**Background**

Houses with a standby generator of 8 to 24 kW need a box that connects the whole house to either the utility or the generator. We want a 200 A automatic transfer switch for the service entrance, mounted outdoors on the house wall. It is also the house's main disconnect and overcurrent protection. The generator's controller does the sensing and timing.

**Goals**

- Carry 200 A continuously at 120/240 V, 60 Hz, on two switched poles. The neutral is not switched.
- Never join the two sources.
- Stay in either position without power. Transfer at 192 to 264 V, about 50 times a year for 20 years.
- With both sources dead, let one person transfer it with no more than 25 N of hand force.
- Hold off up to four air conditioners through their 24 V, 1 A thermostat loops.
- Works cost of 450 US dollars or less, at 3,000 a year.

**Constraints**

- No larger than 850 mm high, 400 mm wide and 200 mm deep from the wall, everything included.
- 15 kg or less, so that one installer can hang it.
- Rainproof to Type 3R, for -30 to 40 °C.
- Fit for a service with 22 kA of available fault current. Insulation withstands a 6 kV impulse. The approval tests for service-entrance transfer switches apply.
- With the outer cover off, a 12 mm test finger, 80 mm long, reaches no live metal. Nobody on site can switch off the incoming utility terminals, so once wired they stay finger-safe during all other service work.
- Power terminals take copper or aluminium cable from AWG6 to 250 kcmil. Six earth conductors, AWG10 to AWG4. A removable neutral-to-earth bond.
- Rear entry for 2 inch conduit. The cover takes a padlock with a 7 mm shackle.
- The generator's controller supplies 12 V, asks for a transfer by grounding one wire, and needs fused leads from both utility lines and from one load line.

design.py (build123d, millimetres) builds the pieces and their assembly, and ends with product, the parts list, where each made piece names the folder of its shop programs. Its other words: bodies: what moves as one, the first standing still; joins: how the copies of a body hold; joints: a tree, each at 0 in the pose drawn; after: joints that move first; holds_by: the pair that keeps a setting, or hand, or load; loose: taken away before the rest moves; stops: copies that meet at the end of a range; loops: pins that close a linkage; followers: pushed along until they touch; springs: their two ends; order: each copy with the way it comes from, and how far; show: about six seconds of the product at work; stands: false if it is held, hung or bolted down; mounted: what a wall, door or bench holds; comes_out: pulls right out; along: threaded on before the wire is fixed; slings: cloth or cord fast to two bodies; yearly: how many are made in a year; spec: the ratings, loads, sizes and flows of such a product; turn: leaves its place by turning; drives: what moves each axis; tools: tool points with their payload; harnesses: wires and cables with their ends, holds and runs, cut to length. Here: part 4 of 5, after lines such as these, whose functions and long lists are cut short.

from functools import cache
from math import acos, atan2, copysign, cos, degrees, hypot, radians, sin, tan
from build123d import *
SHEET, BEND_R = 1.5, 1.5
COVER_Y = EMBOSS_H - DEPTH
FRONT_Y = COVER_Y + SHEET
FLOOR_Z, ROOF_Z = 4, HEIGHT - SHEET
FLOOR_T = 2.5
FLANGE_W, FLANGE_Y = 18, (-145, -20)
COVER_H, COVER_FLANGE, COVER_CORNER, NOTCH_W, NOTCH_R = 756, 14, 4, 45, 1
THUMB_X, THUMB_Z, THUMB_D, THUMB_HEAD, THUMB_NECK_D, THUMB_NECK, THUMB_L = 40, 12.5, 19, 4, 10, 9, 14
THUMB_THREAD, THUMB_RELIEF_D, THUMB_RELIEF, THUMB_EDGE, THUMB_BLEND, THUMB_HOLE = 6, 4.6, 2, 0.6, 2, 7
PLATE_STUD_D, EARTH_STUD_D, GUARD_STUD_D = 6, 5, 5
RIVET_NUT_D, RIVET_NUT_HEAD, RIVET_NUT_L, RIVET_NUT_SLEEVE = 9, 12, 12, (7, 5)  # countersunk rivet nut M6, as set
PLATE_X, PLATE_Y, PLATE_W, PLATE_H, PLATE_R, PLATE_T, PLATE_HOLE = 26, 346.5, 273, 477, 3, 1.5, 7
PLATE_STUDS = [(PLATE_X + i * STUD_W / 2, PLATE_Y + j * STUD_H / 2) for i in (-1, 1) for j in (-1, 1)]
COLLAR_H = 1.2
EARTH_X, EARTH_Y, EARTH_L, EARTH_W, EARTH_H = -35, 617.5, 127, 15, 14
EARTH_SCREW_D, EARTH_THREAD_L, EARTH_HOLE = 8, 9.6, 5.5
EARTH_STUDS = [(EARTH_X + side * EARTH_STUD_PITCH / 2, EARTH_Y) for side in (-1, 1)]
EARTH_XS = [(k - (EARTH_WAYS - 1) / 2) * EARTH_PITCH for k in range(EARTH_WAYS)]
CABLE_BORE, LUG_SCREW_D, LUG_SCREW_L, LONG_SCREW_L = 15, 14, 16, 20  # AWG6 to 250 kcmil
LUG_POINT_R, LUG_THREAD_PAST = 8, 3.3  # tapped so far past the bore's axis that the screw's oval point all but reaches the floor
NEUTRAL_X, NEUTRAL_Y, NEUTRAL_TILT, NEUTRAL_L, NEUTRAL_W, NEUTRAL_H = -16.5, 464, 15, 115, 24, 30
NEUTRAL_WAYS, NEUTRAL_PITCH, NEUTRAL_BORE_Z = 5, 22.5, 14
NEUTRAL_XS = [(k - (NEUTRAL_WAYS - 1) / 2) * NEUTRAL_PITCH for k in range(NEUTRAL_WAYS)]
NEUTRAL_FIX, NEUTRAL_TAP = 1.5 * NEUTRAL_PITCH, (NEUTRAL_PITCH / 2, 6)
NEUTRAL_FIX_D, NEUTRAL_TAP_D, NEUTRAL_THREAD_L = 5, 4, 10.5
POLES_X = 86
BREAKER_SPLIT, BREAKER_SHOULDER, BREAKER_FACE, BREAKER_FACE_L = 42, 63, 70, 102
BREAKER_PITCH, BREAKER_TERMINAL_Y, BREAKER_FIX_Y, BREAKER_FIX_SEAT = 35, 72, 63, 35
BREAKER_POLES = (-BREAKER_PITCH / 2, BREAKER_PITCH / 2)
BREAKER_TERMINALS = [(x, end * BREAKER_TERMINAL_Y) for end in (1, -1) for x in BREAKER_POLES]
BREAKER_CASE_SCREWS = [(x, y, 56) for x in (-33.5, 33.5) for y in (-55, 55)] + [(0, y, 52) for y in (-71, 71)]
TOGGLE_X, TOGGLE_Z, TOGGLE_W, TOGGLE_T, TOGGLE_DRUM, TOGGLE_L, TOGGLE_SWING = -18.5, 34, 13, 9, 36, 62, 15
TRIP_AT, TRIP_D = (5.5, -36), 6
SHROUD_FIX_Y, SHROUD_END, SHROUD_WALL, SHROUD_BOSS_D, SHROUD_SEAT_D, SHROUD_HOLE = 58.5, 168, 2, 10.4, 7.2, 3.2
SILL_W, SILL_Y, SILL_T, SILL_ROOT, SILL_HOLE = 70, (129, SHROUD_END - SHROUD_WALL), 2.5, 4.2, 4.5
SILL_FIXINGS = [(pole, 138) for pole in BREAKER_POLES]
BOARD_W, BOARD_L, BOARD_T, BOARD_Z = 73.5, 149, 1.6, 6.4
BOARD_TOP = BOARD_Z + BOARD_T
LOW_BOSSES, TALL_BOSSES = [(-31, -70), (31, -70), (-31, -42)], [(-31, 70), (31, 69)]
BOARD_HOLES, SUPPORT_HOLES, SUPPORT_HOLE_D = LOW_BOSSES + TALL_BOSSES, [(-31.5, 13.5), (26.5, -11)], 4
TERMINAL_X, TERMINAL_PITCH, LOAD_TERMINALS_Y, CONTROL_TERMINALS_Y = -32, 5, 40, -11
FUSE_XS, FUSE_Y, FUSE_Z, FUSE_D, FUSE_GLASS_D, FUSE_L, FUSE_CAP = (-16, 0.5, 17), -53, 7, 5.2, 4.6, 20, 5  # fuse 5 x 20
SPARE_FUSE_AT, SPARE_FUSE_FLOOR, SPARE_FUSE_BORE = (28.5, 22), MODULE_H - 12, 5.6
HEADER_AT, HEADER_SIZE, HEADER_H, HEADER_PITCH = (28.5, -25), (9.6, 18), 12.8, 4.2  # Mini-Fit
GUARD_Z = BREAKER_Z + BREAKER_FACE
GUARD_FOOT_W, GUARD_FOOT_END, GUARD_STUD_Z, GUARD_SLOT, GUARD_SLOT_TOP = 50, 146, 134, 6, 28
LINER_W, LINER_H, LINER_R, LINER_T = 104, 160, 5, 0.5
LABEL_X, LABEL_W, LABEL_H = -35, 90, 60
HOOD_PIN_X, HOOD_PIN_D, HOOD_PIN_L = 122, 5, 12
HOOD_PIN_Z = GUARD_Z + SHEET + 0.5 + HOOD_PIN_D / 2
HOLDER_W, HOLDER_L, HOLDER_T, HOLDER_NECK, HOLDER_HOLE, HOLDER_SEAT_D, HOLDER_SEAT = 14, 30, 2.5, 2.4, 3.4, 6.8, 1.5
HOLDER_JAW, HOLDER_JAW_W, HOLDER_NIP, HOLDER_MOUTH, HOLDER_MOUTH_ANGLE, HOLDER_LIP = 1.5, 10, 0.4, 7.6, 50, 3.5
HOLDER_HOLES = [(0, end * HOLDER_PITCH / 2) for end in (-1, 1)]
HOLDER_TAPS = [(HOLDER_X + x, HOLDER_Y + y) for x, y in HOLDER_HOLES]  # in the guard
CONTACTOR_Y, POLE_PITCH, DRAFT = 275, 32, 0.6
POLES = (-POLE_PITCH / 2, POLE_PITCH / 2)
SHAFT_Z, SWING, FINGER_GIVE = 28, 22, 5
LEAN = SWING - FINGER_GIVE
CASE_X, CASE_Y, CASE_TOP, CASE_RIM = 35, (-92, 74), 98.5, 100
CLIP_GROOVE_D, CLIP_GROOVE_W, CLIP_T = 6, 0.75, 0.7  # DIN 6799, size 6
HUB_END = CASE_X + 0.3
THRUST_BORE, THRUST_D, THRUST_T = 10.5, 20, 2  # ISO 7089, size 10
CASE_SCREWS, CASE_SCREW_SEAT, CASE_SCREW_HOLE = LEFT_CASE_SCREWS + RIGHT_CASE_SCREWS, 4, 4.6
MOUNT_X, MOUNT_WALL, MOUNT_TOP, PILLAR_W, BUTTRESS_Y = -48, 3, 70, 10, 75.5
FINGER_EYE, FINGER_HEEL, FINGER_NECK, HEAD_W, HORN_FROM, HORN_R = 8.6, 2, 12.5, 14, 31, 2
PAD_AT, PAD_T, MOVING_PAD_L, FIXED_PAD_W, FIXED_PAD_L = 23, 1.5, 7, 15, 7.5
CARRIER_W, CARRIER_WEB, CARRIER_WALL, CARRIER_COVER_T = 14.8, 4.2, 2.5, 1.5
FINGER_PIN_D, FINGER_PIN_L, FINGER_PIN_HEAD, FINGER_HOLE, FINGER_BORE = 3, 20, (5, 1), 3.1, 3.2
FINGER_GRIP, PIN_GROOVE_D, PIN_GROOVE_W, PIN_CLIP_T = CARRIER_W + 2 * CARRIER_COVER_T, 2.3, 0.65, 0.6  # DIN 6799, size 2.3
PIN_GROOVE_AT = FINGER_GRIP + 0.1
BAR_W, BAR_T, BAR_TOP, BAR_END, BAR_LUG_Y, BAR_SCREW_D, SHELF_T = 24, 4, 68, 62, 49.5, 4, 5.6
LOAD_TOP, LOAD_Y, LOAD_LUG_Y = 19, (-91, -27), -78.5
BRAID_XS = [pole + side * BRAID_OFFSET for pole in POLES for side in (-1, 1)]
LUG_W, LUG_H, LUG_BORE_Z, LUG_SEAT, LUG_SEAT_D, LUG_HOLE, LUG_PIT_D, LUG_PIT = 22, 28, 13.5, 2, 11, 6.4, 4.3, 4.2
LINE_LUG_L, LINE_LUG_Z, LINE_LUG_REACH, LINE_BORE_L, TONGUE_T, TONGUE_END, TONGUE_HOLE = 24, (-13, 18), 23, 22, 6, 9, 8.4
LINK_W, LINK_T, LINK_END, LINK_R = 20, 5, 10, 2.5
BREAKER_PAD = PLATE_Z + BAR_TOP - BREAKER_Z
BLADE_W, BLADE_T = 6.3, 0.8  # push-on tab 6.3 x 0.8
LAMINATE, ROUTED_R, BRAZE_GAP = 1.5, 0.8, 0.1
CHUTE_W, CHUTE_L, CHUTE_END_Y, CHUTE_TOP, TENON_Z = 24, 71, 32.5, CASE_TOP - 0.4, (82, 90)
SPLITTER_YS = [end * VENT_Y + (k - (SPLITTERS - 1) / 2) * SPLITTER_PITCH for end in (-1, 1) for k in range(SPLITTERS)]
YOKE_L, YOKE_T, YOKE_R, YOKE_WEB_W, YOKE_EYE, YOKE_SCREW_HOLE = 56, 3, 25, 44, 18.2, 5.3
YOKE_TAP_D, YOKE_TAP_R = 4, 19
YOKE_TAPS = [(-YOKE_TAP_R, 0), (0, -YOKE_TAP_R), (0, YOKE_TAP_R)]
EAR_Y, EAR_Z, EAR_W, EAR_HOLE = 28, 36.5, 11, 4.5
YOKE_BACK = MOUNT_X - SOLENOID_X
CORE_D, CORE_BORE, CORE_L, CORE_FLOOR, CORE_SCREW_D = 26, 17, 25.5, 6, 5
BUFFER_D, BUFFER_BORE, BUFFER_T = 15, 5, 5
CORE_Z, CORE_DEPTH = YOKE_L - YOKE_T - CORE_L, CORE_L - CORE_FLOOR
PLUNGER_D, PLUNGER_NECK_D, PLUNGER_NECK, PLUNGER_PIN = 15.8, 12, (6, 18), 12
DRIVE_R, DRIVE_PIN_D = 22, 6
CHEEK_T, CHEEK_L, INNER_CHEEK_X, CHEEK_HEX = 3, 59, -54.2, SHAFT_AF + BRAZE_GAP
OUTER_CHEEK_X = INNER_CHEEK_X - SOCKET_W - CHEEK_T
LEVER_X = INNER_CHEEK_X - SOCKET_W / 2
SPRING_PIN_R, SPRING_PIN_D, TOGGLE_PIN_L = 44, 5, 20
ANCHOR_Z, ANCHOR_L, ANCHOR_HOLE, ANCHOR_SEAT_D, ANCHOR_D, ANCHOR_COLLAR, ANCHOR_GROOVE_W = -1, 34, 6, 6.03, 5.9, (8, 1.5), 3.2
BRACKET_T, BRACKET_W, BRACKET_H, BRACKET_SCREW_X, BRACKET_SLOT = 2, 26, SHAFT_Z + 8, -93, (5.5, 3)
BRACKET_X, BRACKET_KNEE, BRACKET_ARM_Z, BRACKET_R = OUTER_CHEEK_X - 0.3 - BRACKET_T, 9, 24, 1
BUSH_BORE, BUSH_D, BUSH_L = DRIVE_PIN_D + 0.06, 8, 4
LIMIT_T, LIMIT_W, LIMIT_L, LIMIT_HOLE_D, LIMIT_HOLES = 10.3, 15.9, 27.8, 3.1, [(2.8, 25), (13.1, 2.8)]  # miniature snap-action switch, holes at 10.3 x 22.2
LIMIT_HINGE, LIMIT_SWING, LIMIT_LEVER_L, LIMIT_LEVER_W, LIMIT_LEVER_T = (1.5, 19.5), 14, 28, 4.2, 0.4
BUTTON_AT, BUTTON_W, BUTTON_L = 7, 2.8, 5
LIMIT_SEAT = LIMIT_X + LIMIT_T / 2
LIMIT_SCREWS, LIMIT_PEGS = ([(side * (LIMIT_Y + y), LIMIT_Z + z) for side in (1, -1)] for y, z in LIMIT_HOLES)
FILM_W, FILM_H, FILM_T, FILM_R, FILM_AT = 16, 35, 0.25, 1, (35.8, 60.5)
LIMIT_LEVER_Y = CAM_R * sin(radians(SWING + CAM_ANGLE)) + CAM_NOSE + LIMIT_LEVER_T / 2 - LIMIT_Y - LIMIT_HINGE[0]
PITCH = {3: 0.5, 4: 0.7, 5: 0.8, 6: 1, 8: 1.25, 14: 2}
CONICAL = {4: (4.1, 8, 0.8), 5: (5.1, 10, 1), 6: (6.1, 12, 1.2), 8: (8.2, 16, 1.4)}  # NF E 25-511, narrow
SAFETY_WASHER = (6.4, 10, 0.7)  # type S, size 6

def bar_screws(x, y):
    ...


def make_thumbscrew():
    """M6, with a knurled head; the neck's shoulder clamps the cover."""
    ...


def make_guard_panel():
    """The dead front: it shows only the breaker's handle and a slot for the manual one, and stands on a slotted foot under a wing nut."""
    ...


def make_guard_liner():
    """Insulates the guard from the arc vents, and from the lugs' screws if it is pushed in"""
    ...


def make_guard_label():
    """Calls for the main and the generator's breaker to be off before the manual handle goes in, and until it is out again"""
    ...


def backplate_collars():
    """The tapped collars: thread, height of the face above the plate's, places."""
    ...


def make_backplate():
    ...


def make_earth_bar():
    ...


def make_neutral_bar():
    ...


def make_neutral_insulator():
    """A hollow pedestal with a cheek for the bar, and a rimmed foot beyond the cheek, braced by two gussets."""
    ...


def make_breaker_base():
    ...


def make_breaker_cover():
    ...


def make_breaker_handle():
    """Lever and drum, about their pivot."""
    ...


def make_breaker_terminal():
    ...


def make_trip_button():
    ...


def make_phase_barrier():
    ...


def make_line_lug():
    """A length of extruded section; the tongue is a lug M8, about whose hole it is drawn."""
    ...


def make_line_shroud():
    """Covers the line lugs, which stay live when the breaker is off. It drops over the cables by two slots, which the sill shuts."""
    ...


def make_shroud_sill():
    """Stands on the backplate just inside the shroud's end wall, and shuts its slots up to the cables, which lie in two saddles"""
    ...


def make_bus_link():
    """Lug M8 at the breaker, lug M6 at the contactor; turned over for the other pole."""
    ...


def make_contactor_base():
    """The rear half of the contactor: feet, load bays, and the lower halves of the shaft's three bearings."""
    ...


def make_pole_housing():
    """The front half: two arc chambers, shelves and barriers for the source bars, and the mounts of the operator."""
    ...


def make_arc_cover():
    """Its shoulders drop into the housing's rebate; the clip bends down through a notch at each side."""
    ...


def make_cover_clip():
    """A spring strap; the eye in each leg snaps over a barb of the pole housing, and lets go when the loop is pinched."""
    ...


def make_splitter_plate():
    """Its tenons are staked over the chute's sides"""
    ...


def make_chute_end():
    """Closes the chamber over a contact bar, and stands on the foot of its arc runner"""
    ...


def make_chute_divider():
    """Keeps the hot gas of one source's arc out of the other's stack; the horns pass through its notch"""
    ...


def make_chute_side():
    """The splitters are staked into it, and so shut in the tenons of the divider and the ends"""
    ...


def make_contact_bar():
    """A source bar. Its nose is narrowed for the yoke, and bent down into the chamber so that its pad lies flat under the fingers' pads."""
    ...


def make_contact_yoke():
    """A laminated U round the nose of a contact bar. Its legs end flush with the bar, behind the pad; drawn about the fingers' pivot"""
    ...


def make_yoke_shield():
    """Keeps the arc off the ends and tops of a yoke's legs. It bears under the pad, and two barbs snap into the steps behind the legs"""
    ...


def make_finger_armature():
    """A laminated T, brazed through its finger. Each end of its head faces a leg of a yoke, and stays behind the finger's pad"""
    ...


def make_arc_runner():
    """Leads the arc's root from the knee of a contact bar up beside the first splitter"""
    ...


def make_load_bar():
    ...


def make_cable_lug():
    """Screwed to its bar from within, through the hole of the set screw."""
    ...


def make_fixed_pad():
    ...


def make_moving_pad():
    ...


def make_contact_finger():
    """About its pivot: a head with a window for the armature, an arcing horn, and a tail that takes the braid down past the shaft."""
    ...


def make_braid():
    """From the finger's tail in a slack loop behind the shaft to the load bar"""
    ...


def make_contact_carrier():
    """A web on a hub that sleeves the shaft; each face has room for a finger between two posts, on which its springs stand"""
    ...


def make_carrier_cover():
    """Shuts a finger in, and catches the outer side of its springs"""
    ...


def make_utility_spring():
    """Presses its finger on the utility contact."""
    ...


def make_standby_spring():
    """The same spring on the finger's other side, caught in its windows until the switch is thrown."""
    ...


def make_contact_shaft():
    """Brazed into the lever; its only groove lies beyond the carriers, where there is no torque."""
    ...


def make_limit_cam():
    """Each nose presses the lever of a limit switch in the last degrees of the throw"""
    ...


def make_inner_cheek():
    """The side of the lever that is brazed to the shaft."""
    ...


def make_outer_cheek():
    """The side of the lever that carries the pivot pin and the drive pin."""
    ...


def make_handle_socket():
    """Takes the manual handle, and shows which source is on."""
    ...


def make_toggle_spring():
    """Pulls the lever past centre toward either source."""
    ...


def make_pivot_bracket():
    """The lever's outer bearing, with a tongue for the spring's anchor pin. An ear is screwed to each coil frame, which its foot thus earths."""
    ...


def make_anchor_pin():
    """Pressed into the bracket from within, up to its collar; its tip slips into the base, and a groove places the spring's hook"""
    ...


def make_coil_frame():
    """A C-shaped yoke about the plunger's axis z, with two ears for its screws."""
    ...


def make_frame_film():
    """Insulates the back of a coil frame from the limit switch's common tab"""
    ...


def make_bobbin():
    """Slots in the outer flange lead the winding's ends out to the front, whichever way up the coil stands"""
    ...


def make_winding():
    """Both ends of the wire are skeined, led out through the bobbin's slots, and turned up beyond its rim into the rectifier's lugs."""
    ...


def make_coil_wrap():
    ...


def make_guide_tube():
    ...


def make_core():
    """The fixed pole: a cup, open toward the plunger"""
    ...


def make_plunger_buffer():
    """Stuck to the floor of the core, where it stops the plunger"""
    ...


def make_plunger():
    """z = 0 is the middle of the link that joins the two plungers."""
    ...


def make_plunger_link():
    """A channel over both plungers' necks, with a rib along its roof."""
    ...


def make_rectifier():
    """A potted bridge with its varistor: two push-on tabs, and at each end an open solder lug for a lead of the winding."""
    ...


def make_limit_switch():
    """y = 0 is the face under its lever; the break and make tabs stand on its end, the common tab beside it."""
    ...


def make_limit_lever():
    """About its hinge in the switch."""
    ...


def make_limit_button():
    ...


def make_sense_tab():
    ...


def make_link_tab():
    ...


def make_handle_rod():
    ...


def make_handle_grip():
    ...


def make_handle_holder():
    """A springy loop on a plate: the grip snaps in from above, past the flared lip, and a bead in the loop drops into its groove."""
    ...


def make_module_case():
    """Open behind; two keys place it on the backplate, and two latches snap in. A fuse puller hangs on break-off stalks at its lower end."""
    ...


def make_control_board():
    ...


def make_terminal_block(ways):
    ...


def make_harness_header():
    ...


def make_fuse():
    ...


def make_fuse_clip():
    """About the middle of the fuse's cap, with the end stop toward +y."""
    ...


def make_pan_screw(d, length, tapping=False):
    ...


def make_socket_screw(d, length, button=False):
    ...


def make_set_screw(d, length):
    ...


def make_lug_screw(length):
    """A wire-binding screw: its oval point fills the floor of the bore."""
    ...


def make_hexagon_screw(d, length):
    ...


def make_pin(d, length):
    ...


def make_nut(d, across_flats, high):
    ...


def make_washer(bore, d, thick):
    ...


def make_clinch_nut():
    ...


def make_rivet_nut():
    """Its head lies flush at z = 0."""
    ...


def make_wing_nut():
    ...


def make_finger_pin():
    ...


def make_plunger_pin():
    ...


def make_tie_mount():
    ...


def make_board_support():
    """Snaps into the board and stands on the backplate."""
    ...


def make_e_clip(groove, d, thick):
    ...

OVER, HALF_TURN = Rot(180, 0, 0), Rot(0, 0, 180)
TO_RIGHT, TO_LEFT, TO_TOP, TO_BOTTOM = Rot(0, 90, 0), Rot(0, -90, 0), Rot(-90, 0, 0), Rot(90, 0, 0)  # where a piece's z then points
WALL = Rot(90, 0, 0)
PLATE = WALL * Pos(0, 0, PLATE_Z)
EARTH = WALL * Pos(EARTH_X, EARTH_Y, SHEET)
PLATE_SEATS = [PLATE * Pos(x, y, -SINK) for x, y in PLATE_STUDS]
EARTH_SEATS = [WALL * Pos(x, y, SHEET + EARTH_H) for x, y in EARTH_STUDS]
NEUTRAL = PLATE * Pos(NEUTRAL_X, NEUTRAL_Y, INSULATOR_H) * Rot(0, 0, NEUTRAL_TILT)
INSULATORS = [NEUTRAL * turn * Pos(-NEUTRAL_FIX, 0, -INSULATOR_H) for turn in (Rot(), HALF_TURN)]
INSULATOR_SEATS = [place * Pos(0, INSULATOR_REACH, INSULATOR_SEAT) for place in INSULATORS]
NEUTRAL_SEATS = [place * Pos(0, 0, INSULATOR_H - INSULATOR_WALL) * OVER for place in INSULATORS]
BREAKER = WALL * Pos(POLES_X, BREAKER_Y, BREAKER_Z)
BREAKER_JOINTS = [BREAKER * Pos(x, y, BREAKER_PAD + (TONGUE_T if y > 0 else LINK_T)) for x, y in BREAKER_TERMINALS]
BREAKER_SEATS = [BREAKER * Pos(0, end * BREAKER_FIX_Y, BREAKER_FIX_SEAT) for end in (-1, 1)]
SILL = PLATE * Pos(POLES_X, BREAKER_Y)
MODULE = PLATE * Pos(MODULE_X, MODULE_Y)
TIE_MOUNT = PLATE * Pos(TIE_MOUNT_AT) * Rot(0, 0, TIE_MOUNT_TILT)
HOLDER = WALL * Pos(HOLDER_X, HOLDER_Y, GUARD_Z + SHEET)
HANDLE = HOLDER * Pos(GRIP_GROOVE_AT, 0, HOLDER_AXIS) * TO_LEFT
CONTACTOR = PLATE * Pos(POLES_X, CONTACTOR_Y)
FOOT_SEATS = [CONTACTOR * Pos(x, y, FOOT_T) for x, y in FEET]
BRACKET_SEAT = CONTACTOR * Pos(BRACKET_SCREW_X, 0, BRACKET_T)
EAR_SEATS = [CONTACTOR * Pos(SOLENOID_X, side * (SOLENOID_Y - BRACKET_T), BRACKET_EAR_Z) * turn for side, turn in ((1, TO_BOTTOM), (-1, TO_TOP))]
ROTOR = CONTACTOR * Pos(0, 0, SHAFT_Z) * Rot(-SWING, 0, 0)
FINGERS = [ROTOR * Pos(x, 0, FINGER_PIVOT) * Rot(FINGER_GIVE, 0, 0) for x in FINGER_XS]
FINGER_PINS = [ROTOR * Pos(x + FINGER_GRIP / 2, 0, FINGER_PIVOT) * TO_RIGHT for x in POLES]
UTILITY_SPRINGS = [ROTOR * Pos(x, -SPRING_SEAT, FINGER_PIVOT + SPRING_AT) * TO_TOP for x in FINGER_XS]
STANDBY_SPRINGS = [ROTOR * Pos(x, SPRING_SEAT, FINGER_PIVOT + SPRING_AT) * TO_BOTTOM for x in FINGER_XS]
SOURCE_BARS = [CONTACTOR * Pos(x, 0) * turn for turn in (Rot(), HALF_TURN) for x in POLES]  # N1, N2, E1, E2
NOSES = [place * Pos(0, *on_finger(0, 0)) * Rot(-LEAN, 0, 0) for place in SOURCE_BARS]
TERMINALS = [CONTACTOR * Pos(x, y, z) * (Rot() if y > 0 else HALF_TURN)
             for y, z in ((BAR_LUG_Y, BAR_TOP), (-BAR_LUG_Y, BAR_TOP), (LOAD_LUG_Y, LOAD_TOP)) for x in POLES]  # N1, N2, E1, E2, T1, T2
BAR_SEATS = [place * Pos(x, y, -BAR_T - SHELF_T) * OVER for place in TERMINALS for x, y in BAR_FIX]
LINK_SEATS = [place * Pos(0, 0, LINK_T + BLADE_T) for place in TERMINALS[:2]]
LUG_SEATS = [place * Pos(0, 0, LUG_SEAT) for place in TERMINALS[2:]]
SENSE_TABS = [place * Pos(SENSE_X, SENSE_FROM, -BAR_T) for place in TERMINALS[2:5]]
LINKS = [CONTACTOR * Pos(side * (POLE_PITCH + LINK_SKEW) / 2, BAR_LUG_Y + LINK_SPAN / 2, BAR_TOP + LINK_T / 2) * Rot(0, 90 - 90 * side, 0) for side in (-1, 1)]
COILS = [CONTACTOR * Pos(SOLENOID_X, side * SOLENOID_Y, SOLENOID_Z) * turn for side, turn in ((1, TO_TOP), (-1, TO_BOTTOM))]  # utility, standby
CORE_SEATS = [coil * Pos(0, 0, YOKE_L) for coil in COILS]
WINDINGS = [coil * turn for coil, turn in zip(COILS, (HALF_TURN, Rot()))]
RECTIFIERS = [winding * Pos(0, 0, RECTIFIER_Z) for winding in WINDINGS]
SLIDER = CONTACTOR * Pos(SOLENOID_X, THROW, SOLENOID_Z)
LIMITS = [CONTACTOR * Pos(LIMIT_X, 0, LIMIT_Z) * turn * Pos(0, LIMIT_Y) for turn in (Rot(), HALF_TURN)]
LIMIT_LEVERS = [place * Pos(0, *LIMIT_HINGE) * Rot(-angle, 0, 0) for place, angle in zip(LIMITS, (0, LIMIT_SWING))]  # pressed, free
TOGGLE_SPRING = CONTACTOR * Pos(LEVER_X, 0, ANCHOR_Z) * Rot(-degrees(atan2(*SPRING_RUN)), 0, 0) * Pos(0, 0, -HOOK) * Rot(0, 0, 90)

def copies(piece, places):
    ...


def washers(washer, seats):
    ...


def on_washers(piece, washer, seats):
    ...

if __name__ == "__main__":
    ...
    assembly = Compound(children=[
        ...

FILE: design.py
        WALL * Pos(THUMB_X, THUMB_Z, -COVER_Y) * make_thumbscrew(),  # Thumbscrew-1
        WALL * Pos(THUMB_X, THUMB_Z, -FRONT_Y) * make_rivet_nut(),  # Cover nut-1
        WALL * make_guard_panel(),  # Guard panel-1
        WALL * Pos(POLES_X, CONTACTOR_Y, GUARD_Z - LINER_T) * make_guard_liner(),  # Guard liner-1
        WALL * Pos(LABEL_X, CONTACTOR_Y, GUARD_Z + SHEET) * make_guard_label(),  # Guard label-1
        Pos(0, -GUARD_STUD_Z, FLOOR_Z - FLOOR_T) * make_pin(GUARD_STUD_D, 25),  # Guard stud-1
        Pos(0, -GUARD_STUD_Z, FLOOR_Z + SHEET) * make_wing_nut(),  # Wing nut-1
        *[Pos(side * HOOD_PIN_X, -HOOD_PIN_Z, ROOF_Z) * OVER * make_pin(HOOD_PIN_D, HOOD_PIN_L) for side in (-1, 1)],  # Hood pin

        PLATE * make_backplate(),  # Backplate-1
        *[WALL * Pos(x, y) * make_pin(PLATE_STUD_D, 16) for x, y in PLATE_STUDS],  # Plate stud
        *washers(CONICAL[6], PLATE_SEATS),  # Plate washer
        *on_washers(make_nut(6, 10, 5.2), CONICAL[6], PLATE_SEATS),  # Plate nut
        EARTH * make_earth_bar(),  # Earth bar-1
        *[WALL * Pos(x, y) * make_pin(EARTH_STUD_D, 25) for x, y in EARTH_STUDS],  # Earth stud
        *washers(CONICAL[5], EARTH_SEATS),  # Earth washer
        *on_washers(make_nut(5, 8, 4.7), CONICAL[5], EARTH_SEATS),  # Earth nut
        *[EARTH * Pos(x, 0, EARTH_H + 1) * make_set_screw(EARTH_SCREW_D, 8) for x in EARTH_XS],  # Earth screw
        NEUTRAL * make_neutral_bar(),  # Neutral bar-1
        *copies(make_neutral_insulator(), INSULATORS),  # Neutral insulator
        *washers(CONICAL[5], NEUTRAL_SEATS),  # Neutral bar washer
        *on_washers(make_pan_screw(5, 12), CONICAL[5], NEUTRAL_SEATS),  # Neutral bar screw
        *washers(CONICAL[5], INSULATOR_SEATS),  # Insulator washer
        *on_washers(make_pan_screw(5, 12), CONICAL[5], INSULATOR_SEATS),  # Insulator screw
        *[NEUTRAL * Pos(x, 0, NEUTRAL_H + 1) * make_lug_screw(LONG_SCREW_L) for x in NEUTRAL_XS],  # Neutral screw
        NEUTRAL * Pos(NEUTRAL_TAP[0], NEUTRAL_W / 2 + BLADE_T, NEUTRAL_TAP[1]) * TO_TOP * make_pan_screw(4, 8),  # Neutral tap screw-1

        BREAKER * make_breaker_base(),  # Breaker base-1
        BREAKER * make_breaker_cover(),  # Breaker cover-1
        BREAKER * Pos(TOGGLE_X, 0, TOGGLE_Z) * Rot(-TOGGLE_SWING, 0, 0) * make_breaker_handle(),  # Breaker handle-1
        BREAKER * Pos(*TRIP_AT, BREAKER_FACE) * make_trip_button(),  # Trip button-1
        BREAKER * make_phase_barrier(),  # Phase barrier-1
        *copies(make_breaker_terminal(), [BREAKER * Pos(x, y, BREAKER_PAD) for x, y in BREAKER_TERMINALS]),  # Breaker terminal
        *[BREAKER * Pos(*at) * make_pan_screw(3, 0) for at in BREAKER_CASE_SCREWS],  # Breaker case screw
        *washers(CONICAL[4], BREAKER_SEATS),  # Breaker washer
        *on_washers(make_pan_screw(4, 40), CONICAL[4], BREAKER_SEATS),  # Breaker screw
        *copies(make_line_lug(), [BREAKER * Pos(x, BREAKER_TERMINAL_Y, BREAKER_PAD) for x in BREAKER_POLES]),  # Line lug
        *[BREAKER * Pos(x, BREAKER_TERMINAL_Y + LINE_LUG_REACH, BREAKER_PAD + LINE_LUG_Z[1] + 1) * make_lug_screw(LONG_SCREW_L)
          for x in BREAKER_POLES],  # Line screw
        *washers(CONICAL[8], BREAKER_JOINTS),  # Terminal washer
        *on_washers(make_socket_screw(8, 16), CONICAL[8], BREAKER_JOINTS),  # Terminal bolt
        SILL * make_shroud_sill(),  # Shroud sill-1
        *[SILL * Pos(x, y, SILL_T) * make_pan_screw(4, 6) for x, y in SILL_FIXINGS],  # Sill screw
        BREAKER * make_line_shroud(),  # Line shroud-1
        *[BREAKER * Pos(x, SHROUD_FIX_Y, BREAKER_SHOULDER + SHROUD_WALL) * make_pan_screw(2.9, 9.5, True) for x in BREAKER_POLES],  # Shroud screw
        *copies(make_bus_link(), LINKS),  # Bus link
        *copies(make_link_tab(), [place * Pos(0, 0, LINK_T) for place in TERMINALS[:2]]),  # Link tab
        *washers(CONICAL[6], LINK_SEATS),  # Link washer
        *on_washers(make_socket_screw(6, 16), CONICAL[6], LINK_SEATS),  # Link bolt

        CONTACTOR * make_contactor_base(),  # Contactor base-1
        CONTACTOR * make_pole_housing(),  # Pole housing-1
        *washers(CONICAL[5], FOOT_SEATS + [BRACKET_SEAT]),  # Foot washer
        *on_washers(make_pan_screw(5, 10), CONICAL[5], FOOT_SEATS),  # Foot screw
        *[CONTACTOR * Pos(x, y, SHAFT_Z + CASE_SCREW_SEAT) * make_pan_screw(4.2, 16, True) for x, y in CASE_SCREWS],  # Housing screw
        *copies(make_contact_bar(), SOURCE_BARS),  # Contact bar
        *copies(make_fixed_pad(), [place * Pos(0, HEAD_W / 2 + PAD_T, PAD_AT) * TO_TOP for place in NOSES]),  # Fixed pad
        *copies(make_contact_yoke(), NOSES),  # Contact yoke
        *copies(make_yoke_shield(), NOSES),  # Yoke shield
        *copies(make_arc_runner(), SOURCE_BARS),  # Arc runner
        *copies(make_load_bar(), [CONTACTOR * Pos(x, 0) for x in POLES]),  # Load bar
        *[place * Pos(0, 0, -BAR_T) * OVER * make_clinch_nut() for place in TERMINALS],  # Bar nut
        *washers(CONICAL[4], BAR_SEATS),  # Bar washer
        *on_washers(make_socket_screw(4, 10, True), CONICAL[4], BAR_SEATS[:4]),  # Utility bar screw
        *on_washers(make_socket_screw(4, 14, True), CONICAL[4], BAR_SEATS[4:]),  # Bar screw
        *copies(make_cable_lug(), TERMINALS[2:]),  # Cable lug
        *washers(SAFETY_WASHER, LUG_SEATS),  # Lug washer
        *on_washers(make_socket_screw(6, 12, True), SAFETY_WASHER, LUG_SEATS),  # Lug bolt
        *[place * Pos(0, 0, LUG_H + 1) * make_lug_screw(LUG_SCREW_L) for place in TERMINALS[2:]],  # Lug screw
        *copies(make_sense_tab(), SENSE_TABS),  # Sense tab
        *copies(make_splitter_plate(), [CONTACTOR * Pos(x, y) for x in POLES for y in SPLITTER_YS]),  # Splitter plate
        *copies(make_chute_end(), [CONTACTOR * Pos(x, end * CHUTE_END_Y) for x in POLES for end in (-1, 1)]),  # Chute end
        *copies(make_chute_divider(), [CONTACTOR * Pos(x, 0) for x in POLES]),  # Chute divider
        *copies(make_chute_side(), [CONTACTOR * Pos(x + side * (CHUTE_W + LAMINATE) / 2, 0) for x in POLES for side in (-1, 1)]),  # Chute side
        CONTACTOR * Pos(0, 0, CASE_TOP) * make_arc_cover(),  # Arc cover-1
        CONTACTOR * make_cover_clip(),  # Cover clip-1

        ROTOR * make_contact_shaft(),  # Contact shaft-1
        ROTOR * Pos(HUB_END, 0) * TO_RIGHT * Rot(0, 0, SWING) * make_e_clip(CLIP_GROOVE_D, 12, CLIP_T),  # Shaft clip-1
        ROTOR * Pos(-HUB_END, 0) * TO_LEFT * make_washer(THRUST_BORE, THRUST_D, THRUST_T),  # Thrust washer-1
        *copies(make_contact_carrier(), [ROTOR * Pos(x, 0) * turn for x, turn in zip(POLES, (HALF_TURN, Rot()))]),  # Contact carrier
        *copies(make_carrier_cover(), [ROTOR * Pos(x + side * (CARRIER_W + CARRIER_COVER_T) / 2, 0) for x in POLES for side in (-1, 1)]),  # Carrier cover

        *copies(make_finger_pin(), FINGER_PINS),  # Finger pin
        *[place * Pos(0, 0, -PIN_GROOVE_AT - PIN_CLIP_T) * Rot(0, 0, SWING + 90) * make_e_clip(PIN_GROOVE_D, 6, PIN_CLIP_T) for place in FINGER_PINS],  # Finger clip
        *copies(make_contact_finger(), FINGERS),  # Contact finger
        *copies(make_moving_pad(), [place * Pos(0, 0, PAD_AT) * turn * Pos(0, 0, HEAD_W / 2) for turn in (TO_TOP, TO_BOTTOM) for place in FINGERS]),  # Moving pad
        *copies(make_finger_armature(), [place * turn for place, turn in zip(FINGERS, (HALF_TURN, Rot()) * 2)]),  # Finger armature
        *copies(make_utility_spring(), UTILITY_SPRINGS),  # Utility spring
        *copies(make_standby_spring(), STANDBY_SPRINGS),  # Standby spring
        *copies(make_braid(), [CONTACTOR * Pos(x, 0) for x in BRAID_XS]),  # Braid

        ROTOR * make_limit_cam(),  # Limit cam-1
        ROTOR * Pos(INNER_CHEEK_X, 0) * make_inner_cheek(),  # Inner cheek-1
        ROTOR * Pos(OUTER_CHEEK_X, 0) * make_outer_cheek(),  # Outer cheek-1
        ROTOR * Pos(LEVER_X, 0) * make_handle_socket(),  # Handle socket-1
        ROTOR * Pos(LEVER_X + TOGGLE_PIN_L / 2, 0, SPRING_PIN_R) * TO_LEFT * make_pin(SPRING_PIN_D, TOGGLE_PIN_L),  # Toggle pin-1
        ROTOR * Pos(OUTER_CHEEK_X + CHEEK_T, 0, DRIVE_R) * TO_LEFT * make_pin(DRIVE_PIN_D, 22),  # Drive pin-1
        ROTOR * Pos(OUTER_CHEEK_X + CHEEK_T, 0) * TO_LEFT * make_pin(DRIVE_PIN_D, 8),  # Pivot pin-1
        TOGGLE_SPRING * make_toggle_spring(),  # Toggle spring-1
        CONTACTOR * make_pivot_bracket(),  # Pivot bracket-1
        CONTACTOR * Pos(BRACKET_X + BRACKET_T, 0, SHAFT_Z) * TO_LEFT * make_washer(BUSH_BORE, BUSH_D, BUSH_L),  # Pivot bush-1
        CONTACTOR * Pos(BRACKET_X, 0, ANCHOR_Z) * TO_RIGHT * make_anchor_pin(),  # Anchor pin-1
        *washers(CONICAL[4], EAR_SEATS),  # Ear washer
        *on_washers(make_hexagon_screw(4, 8), CONICAL[4], EAR_SEATS),  # Ear screw
        BRACKET_SEAT * Pos(0, 0, CONICAL[5][2]) * make_pan_screw(5, 6),  # Bracket screw-1
        *copies(make_coil_frame(), COILS),  # Coil frame
        *[coil * Pos(YOKE_BACK - YOKE_T, side * EAR_Y, EAR_Z) * TO_LEFT * make_pan_screw(4.2, 16, True) for coil in COILS for side in (-1, 1)],  # Frame screw
        *copies(make_frame_film(), [CONTACTOR * Pos(MOUNT_X, side * FILM_AT[0], FILM_AT[1]) * TO_RIGHT for side in (1, -1)]),  # Frame film
        *copies(make_bobbin(), COILS),  # Bobbin
        *copies(make_winding(), WINDINGS),  # Winding
        *copies(make_coil_wrap(), COILS),  # Coil wrap
        *copies(make_guide_tube(), COILS),  # Guide tube
        *copies(make_core(), [coil * Pos(0, 0, CORE_Z) for coil in COILS]),  # Core
        *copies(make_plunger_buffer(), [coil * Pos(0, 0, CORE_Z + CORE_DEPTH - BUFFER_T) for coil in COILS]),  # Plunger buffer
        *washers(CONICAL[5], CORE_SEATS),  # Core washer
        *on_washers(make_socket_screw(5, 10, True), CONICAL[5], CORE_SEATS),  # Core screw
        *copies(make_rectifier(), RECTIFIERS),  # Rectifier
        *copies(make_plunger(), [SLIDER * TO_TOP, SLIDER * TO_BOTTOM]),  # Plunger
        SLIDER * make_plunger_link(),  # Plunger link-1
        *[SLIDER * Pos(-8, side * PLUNGER_PIN) * TO_RIGHT * make_plunger_pin() for side in (1, -1)],  # Plunger pin
        *copies(make_limit_switch(), LIMITS),  # Limit switch
        *copies(make_limit_lever(), LIMIT_LEVERS),  # Limit lever
        *copies(make_limit_button(), [place * Pos(0, LIMIT_LEVER_Y + LIMIT_LEVER_T / 2, -BUTTON_AT) for place in LIMIT_LEVERS]),  # Limit button
        *[CONTACTOR * Pos(LIMIT_SEAT - LIMIT_T, y, z) * TO_LEFT * make_pan_screw(2.9, 16, True) for y, z in LIMIT_SCREWS],  # Limit screw

        MODULE * make_module_case(),  # Module case-1
        MODULE * Pos(0, 0, BOARD_Z) * make_control_board(),  # Control board-1
        *[MODULE * Pos(x, y, BOARD_Z) * OVER * make_pan_screw(2.9, 9.5, True) for x, y in LOW_BOSSES],  # Board screw
        *[MODULE * Pos(x, y, BOARD_Z) * OVER * make_pan_screw(2.9, 16, True) for x, y in TALL_BOSSES],  # Long board screw
        *copies(make_board_support(), [MODULE * Pos(at) for at in SUPPORT_HOLES]),  # Board support
        MODULE * Pos(TERMINAL_X, LOAD_TERMINALS_Y, BOARD_TOP) * make_terminal_block(8),  # Load terminals-1
        MODULE * Pos(TERMINAL_X, CONTROL_TERMINALS_Y, BOARD_TOP) * make_terminal_block(7),  # Control terminals-1
        MODULE * Pos(*HEADER_AT, BOARD_TOP) * make_harness_header(),  # Harness header-1
        *copies(make_fuse_clip(), [MODULE * Pos(x, FUSE_Y, BOARD_TOP) * turn * Pos(0, (FUSE_L - FUSE_CAP) / 2)
                                   for x in FUSE_XS for turn in (Rot(), HALF_TURN)]),  # Fuse clip
        *copies(make_fuse(), [MODULE * Pos(x, FUSE_Y, BOARD_TOP + FUSE_Z) * TO_TOP for x in FUSE_XS]),  # Fuse
        MODULE * Pos(*SPARE_FUSE_AT, SPARE_FUSE_FLOOR + FUSE_L / 2) * make_fuse(),  # Spare fuse-1
        TIE_MOUNT * make_tie_mount(),  # Tie mount-1

        HOLDER * make_handle_holder(),  # Handle holder-1
        *[HOLDER * Pos(x, y, HOLDER_SEAT) * make_pan_screw(3, 6) for x, y in HOLDER_HOLES],  # Holder screw
        HANDLE * make_handle_rod(),  # Handle rod-1
        HANDLE * make_handle_grip(),  # Handle grip-1
    ])


# ---------------------------------------------------------------- Product
def point(place, x=0, y=0, z=0):
    return [round(v, 3) for v in (place * Pos(x, y, z)).position]


def names(piece, *numbers):
    return [f"{piece}-{n}" for n in numbers]


def each(piece, count):
    return names(piece, *range(1, count + 1))


def made(material, finish, *pieces, **more):
    return {piece: {"folder": piece.lower().replace(" ", "_"), "material": material, "finish": finish, **more} for piece in pieces}


def bought(name, *pieces, **more):
    return {piece: {"bought": name, **more} for piece in pieces}


def thread(d, start, end, male=False):
    return {"male": male, "d": d, "pitch": PITCH[d], "from": list(start), "to": list(end)}


def tapped(d, places, start, end):
    return [thread(d, (x, y, start), (x, y, end)) for x, y in places]


def lug_screws(length, grams, *pieces):
    return bought(f"socket set screw M{LUG_SCREW_D}x{length} with an oval point", *pieces, finish="zinc steel", material="steel", grams=grams,
                  threads=[thread(LUG_SCREW_D, (0, 0, 0), (0, 0, LUG_POINT_R / 2 - length), male=True)])


def put(what, way=None, travel=200, **more):
    return {"put": [what] if isinstance(what, str) else what, **({"from": way, "travel": travel} if way else {}), **more}


FRONT, BACK, UP, DOWN, LEFT, RIGHT = [0, -1, 0], [0, 1, 0], [0, 0, 1], [0, 0, -1], [-1, 0, 0], [1, 0, 0]
ACROSS_NEUTRAL = [-sin(radians(NEUTRAL_TILT)), 0, cos(radians(NEUTRAL_TILT))]
OUT_OF_HOLDER = [0, -cos(radians(HOLDER_MOUTH_ANGLE)), sin(radians(HOLDER_MOUTH_ANGLE))]
OFF_NOSE = [[0, cos(radians(LEAN)), side * sin(radians(LEAN))] for side in (-1, 1)]
OFF_PAD = [[0, -sin(radians(LEAN)), side * cos(radians(LEAN))] for side in (-1, 1)]
HOUSING_PIVOT, HOUSING_TILT = point(CONTACTOR, 0, BUTTRESS_Y, SHAFT_Z), 10
LIFT_ANGLE = 8
LIFT_WAY = [0, -sin(radians(LIFT_ANGLE)), -cos(radians(LIFT_ANGLE))]
COVER_PIVOT, GUARD_PIVOT = [0, FRONT_Y, COVER_H], [0, -GUARD_Z - SHEET, ROOF_Z - HOOD_PIN_L]
FLOOR_PIVOT, OFF_LEDGE = [0, -FLANGE_W, FLOOR_Z - FLOOR_T], [0, -cos(radians(LIFT_ANGLE)), -sin(radians(LIFT_ANGLE))]
BREAKER_UNIT = "current-limiting moulded-case circuit breaker, 2 poles, 225 A frame, 200 A, 240 V, 22 kA, let-through 20 kA peak at most"
LIMIT_UNIT = "snap-action limit switch with hinged lever, changeover, 15 A 277 V"
RECTIFIER_UNIT = "potted bridge rectifier with varistor, 300 V, 10 A, 150 A surge, tabs 6.3"
FUSE_UNIT = "fuse 5x20, 6.3 A 500 V, time-lag, ceramic"
CONICAL_WASHER, PLATED_SPRING = "serrated conical washer NF E 25-511 Z,", {"finish": "zinc steel", "material": "spring steel"}

pieces = {
    **made("aluminium 5052-H32", "#9b9a96 paint", "Body", "Hood", "Floor", "Cover"),
    **made("aluminium 5052-H32", "#9b9a96 paint", "Guard panel", threads=tapped(3, HOLDER_TAPS, GUARD_Z + SHEET, GUARD_Z - COLLAR_H)),
    **made("PET", "#f2b807 plastic", "Guard label"),
    **made("PET", "#1c2140 plastic", "Nameplate"),
    **made("PC V0", "black plastic", "Guard liner", "Frame film"),
    **made("stainless steel 303", "stainless steel", "Thumbscrew", threads=[thread(THUMB_THREAD, (0, 0, -THUMB_RELIEF), (0, 0, -THUMB_L), male=True)]),
    **made("galvanised steel DX51D", "zinc steel", "Backplate",
           threads=[t for d, z, places in backplate_collars() for t in tapped(d, places, z, z - PLATE_T - COLLAR_H)]),
    **made("aluminium 6061-T6", "tin", "Earth bar", threads=tapped(EARTH_SCREW_D, [(x, 0) for x in EARTH_XS], EARTH_H, EARTH_H - EARTH_THREAD_L)),
    **made("aluminium 6061-T6", "tin", "Neutral bar",
           threads=tapped(LUG_SCREW_D, [(x, 0) for x in NEUTRAL_XS], NEUTRAL_H, NEUTRAL_BORE_Z - LUG_THREAD_PAST)
           + tapped(NEUTRAL_FIX_D, [(-NEUTRAL_FIX, 0), (NEUTRAL_FIX, 0)], 0, NEUTRAL_THREAD_L)
           + [thread(NEUTRAL_TAP_D, *[(NEUTRAL_TAP[0], NEUTRAL_W / 2 - depth, NEUTRAL_TAP[1]) for depth in (0, NEUTRAL_THREAD_L)])]),
    **made("aluminium 6061-T6", "tin", "Line lug", threads=tapped(LUG_SCREW_D, [(0, LINE_LUG_REACH)], LINE_LUG_Z[1], -LUG_THREAD_PAST)),
    **made("aluminium 6061-T6", "tin", "Cable lug", threads=tapped(LUG_SCREW_D, [(0, 0)], LUG_H, LUG_BORE_Z - LUG_THREAD_PAST)),
    **made("PA6 V0", "black plastic", "Bobbin", "Limit cam", "Yoke shield"),
    **made("PC V0", "#e8e6e2 plastic", "Line shroud", "Shroud sill"),
    **made("BMC", "black plastic", "Contactor base", "Pole housing", "Contact carrier", "Neutral insulator"),
    **made("copper ETP", "tin", "Bus link"),
    **made("copper ETP", "silver", "Contact bar", threads=tapped(BAR_SCREW_D, bar_screws(0, BAR_LUG_Y), BAR_TOP - BAR_T, BAR_TOP)),
    **made("copper ETP", "silver", "Load bar", threads=tapped(BAR_SCREW_D, bar_screws(0, LOAD_LUG_Y), LOAD_TOP - BAR_T, LOAD_TOP)),
    **made("copper ETP", "copper", "Contact finger"),
    **made("silver contact AgSnO2", "silver", "Fixed pad", "Moving pad"),
    **made("GPO-3 laminate", "#e0262e plastic", "Arc cover"),
    **made("GPO-3 laminate", "black plastic", "Chute end", "Chute divider", "Chute side", "Carrier cover"),
    **made("steel DC01", "zinc steel", "Splitter plate", set=True),
    **made("steel DC01", "nickel", "Arc runner"),
    **made("electrical steel M800-65A", "nickel", "Contact yoke", "Finger armature"),
    **made("structural steel S355", "zinc steel", "Pivot bracket", "Plunger link"),
    **made("structural steel S355", "zinc steel", "Coil frame", threads=tapped(YOKE_TAP_D, YOKE_TAPS, 0, YOKE_T)),
    **made("rubber PU", "black rubber", "Plunger buffer"),
    **made("stainless spring steel 301", "stainless steel", "Cover clip", flexible=True),
    **made("spring steel", "steel", "Utility spring", "Standby spring"),
    **made("free-cutting steel 11SMnPb30", "zinc steel", "Plunger", "Anchor pin"),
    **made("free-cutting steel 11SMnPb30", "zinc steel", "Core", threads=tapped(CORE_SCREW_D, [(0, 0)], CORE_L, CORE_DEPTH)),
    **made("alloy steel 42CrMo4", "blackened steel", "Contact shaft", "Inner cheek", "Outer cheek"),
    **made("brass C360", "brass", "Handle socket"),
    **made("brass C260", "brass", "Guide tube"),
    **made("copper winding", "copper", "Winding"),
    **made("insulation winding", "black plastic", "Coil wrap"),
    **made("PC-ABS V0", "#28282b plastic", "Module case"),
    **made("FR4", "green plastic", "Control board"),
    **made("PA6", "black plastic", "Handle holder"),
    **made("spring steel", "zinc steel", "Handle rod", "Toggle spring"),
    **made("TPE", "#ee9426 plastic", "Handle grip"),

    **bought(BREAKER_UNIT, "Breaker base", finish="#4a4a4e plastic", material="BMC", grams=900),
    **bought(BREAKER_UNIT, "Breaker cover", finish="#e8e6e2 plastic", material="PC V0", grams=200),
    **bought(BREAKER_UNIT, "Breaker handle", finish="#8b8b90 plastic", material="PA6-GF30 V0", grams=12),
    **bought(BREAKER_UNIT, "Trip button", finish="#d8382e plastic", material="PA6 V0", grams=0.2),
    **bought(BREAKER_UNIT, "Phase barrier", finish="#303033 plastic", material="PVC", grams=9),
    **bought(BREAKER_UNIT, "Breaker terminal", finish="silver", material="copper", grams=28, threads=tapped(8, [(0, 0)], 0, -9)),
    **bought(BREAKER_UNIT, "Breaker case screw", finish="zinc steel", material="steel", grams=0.4),
    **bought(LIMIT_UNIT, "Limit switch", finish="black plastic", material="PBT-GF30 V0", grams=6),
    **bought(LIMIT_UNIT, "Limit lever", finish="stainless steel", material="stainless spring steel 301", grams=0.5),
    **bought(LIMIT_UNIT, "Limit button", finish="red plastic", material="PBT-GF30 V0", grams=0.1),
    **bought(RECTIFIER_UNIT, "Rectifier", finish="#3a3a3d plastic", material="cast epoxy", grams=6),
    **bought("flexible copper braid 30 mm2 with pressed ends", "Braid", finish="copper", material="copper braid", grams=21),
    **bought("weld tab 6.3 x 0.8", "Sense tab", finish="tin", material="brass C260", grams=0.7),
    **bought("angled push-on tab 6.3 x 0.8 for M6", "Link tab", finish="tin", material="brass C260", grams=1.5),
    **bought("screw terminal block, 8 ways at 5 mm, 300 V 10 A", "Load terminals", finish="#1c6fc4 plastic", material="PA6 V0", grams=9),
    **bought("screw terminal block, 7 ways at 5 mm, 300 V 10 A", "Control terminals", finish="#1c6fc4 plastic", material="PA6 V0", grams=8),
    **bought("Mini-Fit 2x4 upright header", "Harness header", finish="white plastic", material="PA6 V0", grams=3),
    **bought("fuse clip 5 mm with end stop", "Fuse clip", finish="tin", material="phosphor bronze", grams=0.5, flexible=True),
    **bought(FUSE_UNIT, "Fuse", "Spare fuse", finish="chrome", material="steatite ceramic", grams=1),
    **bought("snap-in board support 6.4 high for a 4 mm hole, with a resting foot", "Board support", finish="white plastic", material="PA6 V0", grams=0.3),
    **bought("PTFE-lined plain bush 6 x 8 x 4", "Pivot bush", finish="tin", material="sintered bronze", grams=0.7),
    **bought("self-adhesive cable tie mount 19 x 19", "Tie mount", finish="white plastic", material="PA6", grams=0.8),
    **bought("aluminium weld pin 5 x 12", "Hood pin", finish="#9b9a96 paint", material="aluminium 5052-H32", grams=0.6),
    **bought("countersunk rivet nut M6, grip 1.5 to 4.5", "Cover nut", finish="zinc steel", material="steel", grams=3.5,
             threads=tapped(THUMB_THREAD, [(0, 0)], -RIVET_NUT_SLEEVE[1], -RIVET_NUT_L)),
    **bought("CLINCH M6", "Bar nut"),
    **bought("STUD M5x25", "Guard stud", "Earth stud"),
    **bought("STUD M6x16", "Plate stud"),
    **bought("DIN315 M5", "Wing nut"),
    **bought("ISO4032 M5", "Earth nut"),
    **bought("ISO4032 M6", "Plate nut"),
    **bought("ISO7089 M10", "Thrust washer"),
    **bought(f"{CONICAL_WASHER} M4", "Bar washer", "Ear washer", "Breaker washer", **PLATED_SPRING, grams=0.2),
    **bought(f"{CONICAL_WASHER} M5", "Earth washer", "Neutral bar washer", "Insulator washer", "Foot washer", "Core washer", **PLATED_SPRING, grams=0.5),
    **bought(f"{CONICAL_WASHER} M6", "Plate washer", "Link washer", **PLATED_SPRING, grams=0.8),
    **bought(f"{CONICAL_WASHER} M8", "Terminal washer", **PLATED_SPRING, grams=1.6),
    **bought("serrated conical safety washer S 6", "Lug washer", **PLATED_SPRING, grams=0.3),
    **bought("DIN6799 6", "Shaft clip"),
    **bought("DIN6799 2.3", "Finger clip"),
    **bought(f"headed pin {FINGER_PIN_D} x {FINGER_PIN_L} with a groove for an E-clip", "Finger pin", finish="stainless steel", material="stainless steel 303", grams=1.3),
    **bought("ISO4026 M8x8", "Earth screw", finish="zinc steel"),
    **lug_screws(LUG_SCREW_L, 15, "Lug screw"),
    **lug_screws(LONG_SCREW_L, 19, "Line screw", "Neutral screw"),
    **bought("ISO4017 M4x8", "Ear screw", finish="zinc steel"),
    **bought("ISO4762 M6x16", "Link bolt", finish="zinc steel"),
    **bought("ISO4762 M8x16", "Terminal bolt", finish="zinc steel"),
    **bought("ISO7380 M4x10", "Utility bar screw", finish="zinc steel"),
    **bought("ISO7380 M4x14", "Bar screw", finish="zinc steel"),
    **bought("ISO7380 M5x10", "Core screw", finish="zinc steel"),
    **bought("ISO7380 M6x12", "Lug bolt", finish="zinc steel"),
    **bought("ISO7045 M3x6", "Holder screw"),
    **bought("ISO7045 M4x6", "Sill screw"),
    **bought("ISO7045 M4x8", "Neutral tap screw"),
    **bought("ISO7045 M4x40", "Breaker screw"),
    **bought("ISO7045 M5x6", "Bracket screw"),
    **bought("ISO7045 M5x10", "Foot screw"),
    **bought("ISO7045 M5x12", "Neutral bar screw", "Insulator screw"),
    **bought("TAPPING 2.9x9.5", "Shroud screw", "Board screw"),
    **bought("TAPPING 2.9x16", "Limit screw", "Long board screw"),
    **bought("TAPPING 4.2x16", "Housing screw", "Frame screw"),
    **bought("slotted spring pin ISO 8752, 4 x 16", "Plunger pin", finish="blackened steel", material="spring steel", grams=1),
    # Brazing tempers the drive pin, which is sold at 60 HRC, to about 30
    **bought("dowel pin ISO 8734, 6 x 22", "Drive pin", finish="blackened steel", material="bearing steel 100Cr6", grams=4.9),
    **bought("ISO2338 5x20", "Toggle pin", finish="blackened steel"),
    **bought("ISO2338 6x8", "Pivot pin", finish="blackened steel"),
}

TWO, FOUR = (1, 2), (1, 2, 3, 4)
BARS = each("Contact bar", 4) + each("Load bar", 2)


def finger(k):
    return [f"Contact finger-{k}", f"Finger armature-{k}", *names("Moving pad", k, k + 4)]


def splitters(pole):
    count = len(SPLITTER_YS)
    return each("Splitter plate", count * pole)[-count:]


joins = [
    # Hood and floor are spot welded at their dimples, the floor also at four points along its ledge, without a seam; the pins are stud welded
    ["Hood-1", "Body-1", "weld"], ["Floor-1", "Body-1", "weld"], *[[pin, "Hood-1", "weld"] for pin in each("Hood pin", 2)],
    # Studs and nuts are self-clinching: the metal round the hole flows into their undercut, and they have no interference
    *[[stud, "Body-1", "press"] for stud in each("Plate stud", 4) + each("Earth stud", 2)],
    ["Guard stud-1", "Floor-1", "press"], *[[nut, bar, "press"] for nut, bar in zip(each("Bar nut", 6), BARS)],
    ["Cover nut-1", "Floor-1", "crimp"],
    ["Nameplate-1", "Cover-1", "glue"], ["Guard liner-1", "Guard panel-1", "glue"], ["Guard label-1", "Guard panel-1", "glue"], ["Tie mount-1", "Backplate-1", "glue"],
    # Pads, yokes, runners, armatures, tabs and the lever's shaft, socket and pins are silver brazed with local heat, not soft soldered
    *[[f"{piece}-{k}", f"Contact bar-{k}", "solder"] for k in FOUR for piece in ("Fixed pad", "Contact yoke", "Arc runner")],
    *[[f"Finger armature-{k}", f"Contact finger-{k}", "solder"] for k in FOUR],
    *[[f"Moving pad-{k + more}", f"Contact finger-{k}", "solder"] for k in FOUR for more in (0, 4)],
    *[[tab, bar, "solder"] for tab, bar in zip(each("Sense tab", 3), BARS[2:])],
    ["Contact shaft-1", "Inner cheek-1", "solder"], ["Handle socket-1", "Inner cheek-1", "solder"], ["Handle socket-1", "Outer cheek-1", "solder"],
    ["Toggle pin-1", "Inner cheek-1", "solder"], *[[pin, "Outer cheek-1", "solder"] for pin in ("Toggle pin-1", "Drive pin-1", "Pivot pin-1")],
    # The braids' pressed ends are resistance welded between water-cooled electrodes.
    *[[f"Braid-{k}", other, "weld"] for k in FOUR for other in (f"Contact finger-{k}", f"Load bar-{(k + 1) // 2}")],
    # Carriers and cam are bedded on the hexagon in epoxy, in a jig that lines them up with the lever, and so have no backlash.
    *[[hub, "Contact shaft-1", "glue"] for hub in each("Contact carrier", 2) + ["Limit cam-1"]],
    ["Pivot bush-1", "Pivot bracket-1", "press"], *[[f"Plunger pin-{k}", other, "press"] for k in TWO for other in (f"Plunger-{k}", "Plunger link-1")],
    ["Anchor pin-1", "Pivot bracket-1", "press"],
    *[[f"{a}-{k}", f"{b}-{k}", "glue"] for k in TWO for a, b in (("Frame film", "Coil frame"), ("Plunger buffer", "Core"), ("Guide tube", "Bobbin"))],
    *[[plate, side, "stake"] for pole in TWO for plate in splitters(pole) for side in names("Chute side", 2 * pole - 1, 2 * pole)],
    # The winding's glue is the varnish it is dipped in, and the wrap is self-adhesive tape
    *[[f"{a}-{k}", f"{b}-{k}", "glue"] for k in TWO for a, b in (("Winding", "Bobbin"), ("Coil wrap", "Winding"), ("Rectifier", "Bobbin"))],
    *[[f"Rectifier-{k}", f"Winding-{k}", "solder"] for k in TWO],
    ["Cover clip-1", "Pole housing-1", "snap"], ["Module case-1", "Backplate-1", "snap"], ["Spare fuse-1", "Module case-1", "snap"],
    *[[f"Yoke shield-{k}", f"Contact yoke-{k}", "snap"] for k in FOUR],
    *[[support, "Control board-1", "snap"] for support in each("Board support", 2)],
    *[[part, "Control board-1", "solder"] for part in ["Load terminals-1", "Control terminals-1", "Harness header-1"] + each("Fuse clip", 6)],
    *[[f"Fuse clip-{k}", f"Fuse-{(k + 1) // 2}", "clamp"] for k in range(1, 7)],
    ["Handle grip-1", "Handle rod-1", "overmould"], ["Handle grip-1", "Handle holder-1", "snap"],
]

order = [
    put("Body-1"), put(each("Plate stud", 4) + each("Earth stud", 2), BACK, 40),
    {"group": "floor", "steps": [put("Floor-1"), put("Guard stud-1", DOWN, 40), put("Cover nut-1", FRONT, 40)]},
    put("@floor", turn={"at": FLOOR_PIVOT, "axis": RIGHT, "angle": LIFT_ANGLE}, path=[[20 * v for v in OFF_LEDGE], [0, 0, -40]]),
    {"group": "hood", "steps": [put("Hood-1"), put(each("Hood pin", 2), DOWN, 30)]}, put("@hood", UP, 30),

    *[{"group": f"bar {k}", "steps": [
        put(bar), *([put(f"Fixed pad-{k}", LEFT, 40), put(f"Contact yoke-{k}", OFF_NOSE[k > 2], 30), put(f"Arc runner-{k}", FRONT, 30)] if k < 5 else []),
        *([put(f"Sense tab-{k - 2}", BACK, 30)] if 2 < k < 6 else []), put(f"Bar nut-{k}", BACK, 30),
        *([put(f"Yoke shield-{k}", OFF_PAD[k > 2], 30)] if k < 5 else [])]} for k, bar in enumerate(BARS, 1)],

    *[{"group": f"finger {k}", "steps": [
        put(f"Contact finger-{k}"), put(names("Moving pad", k, k + 4), way, 20), put(f"Finger armature-{k}", way, 20), put(f"Braid-{k}", LEFT, 20)]}
      for k, way in zip(FOUR, (LEFT, RIGHT) * 2)],
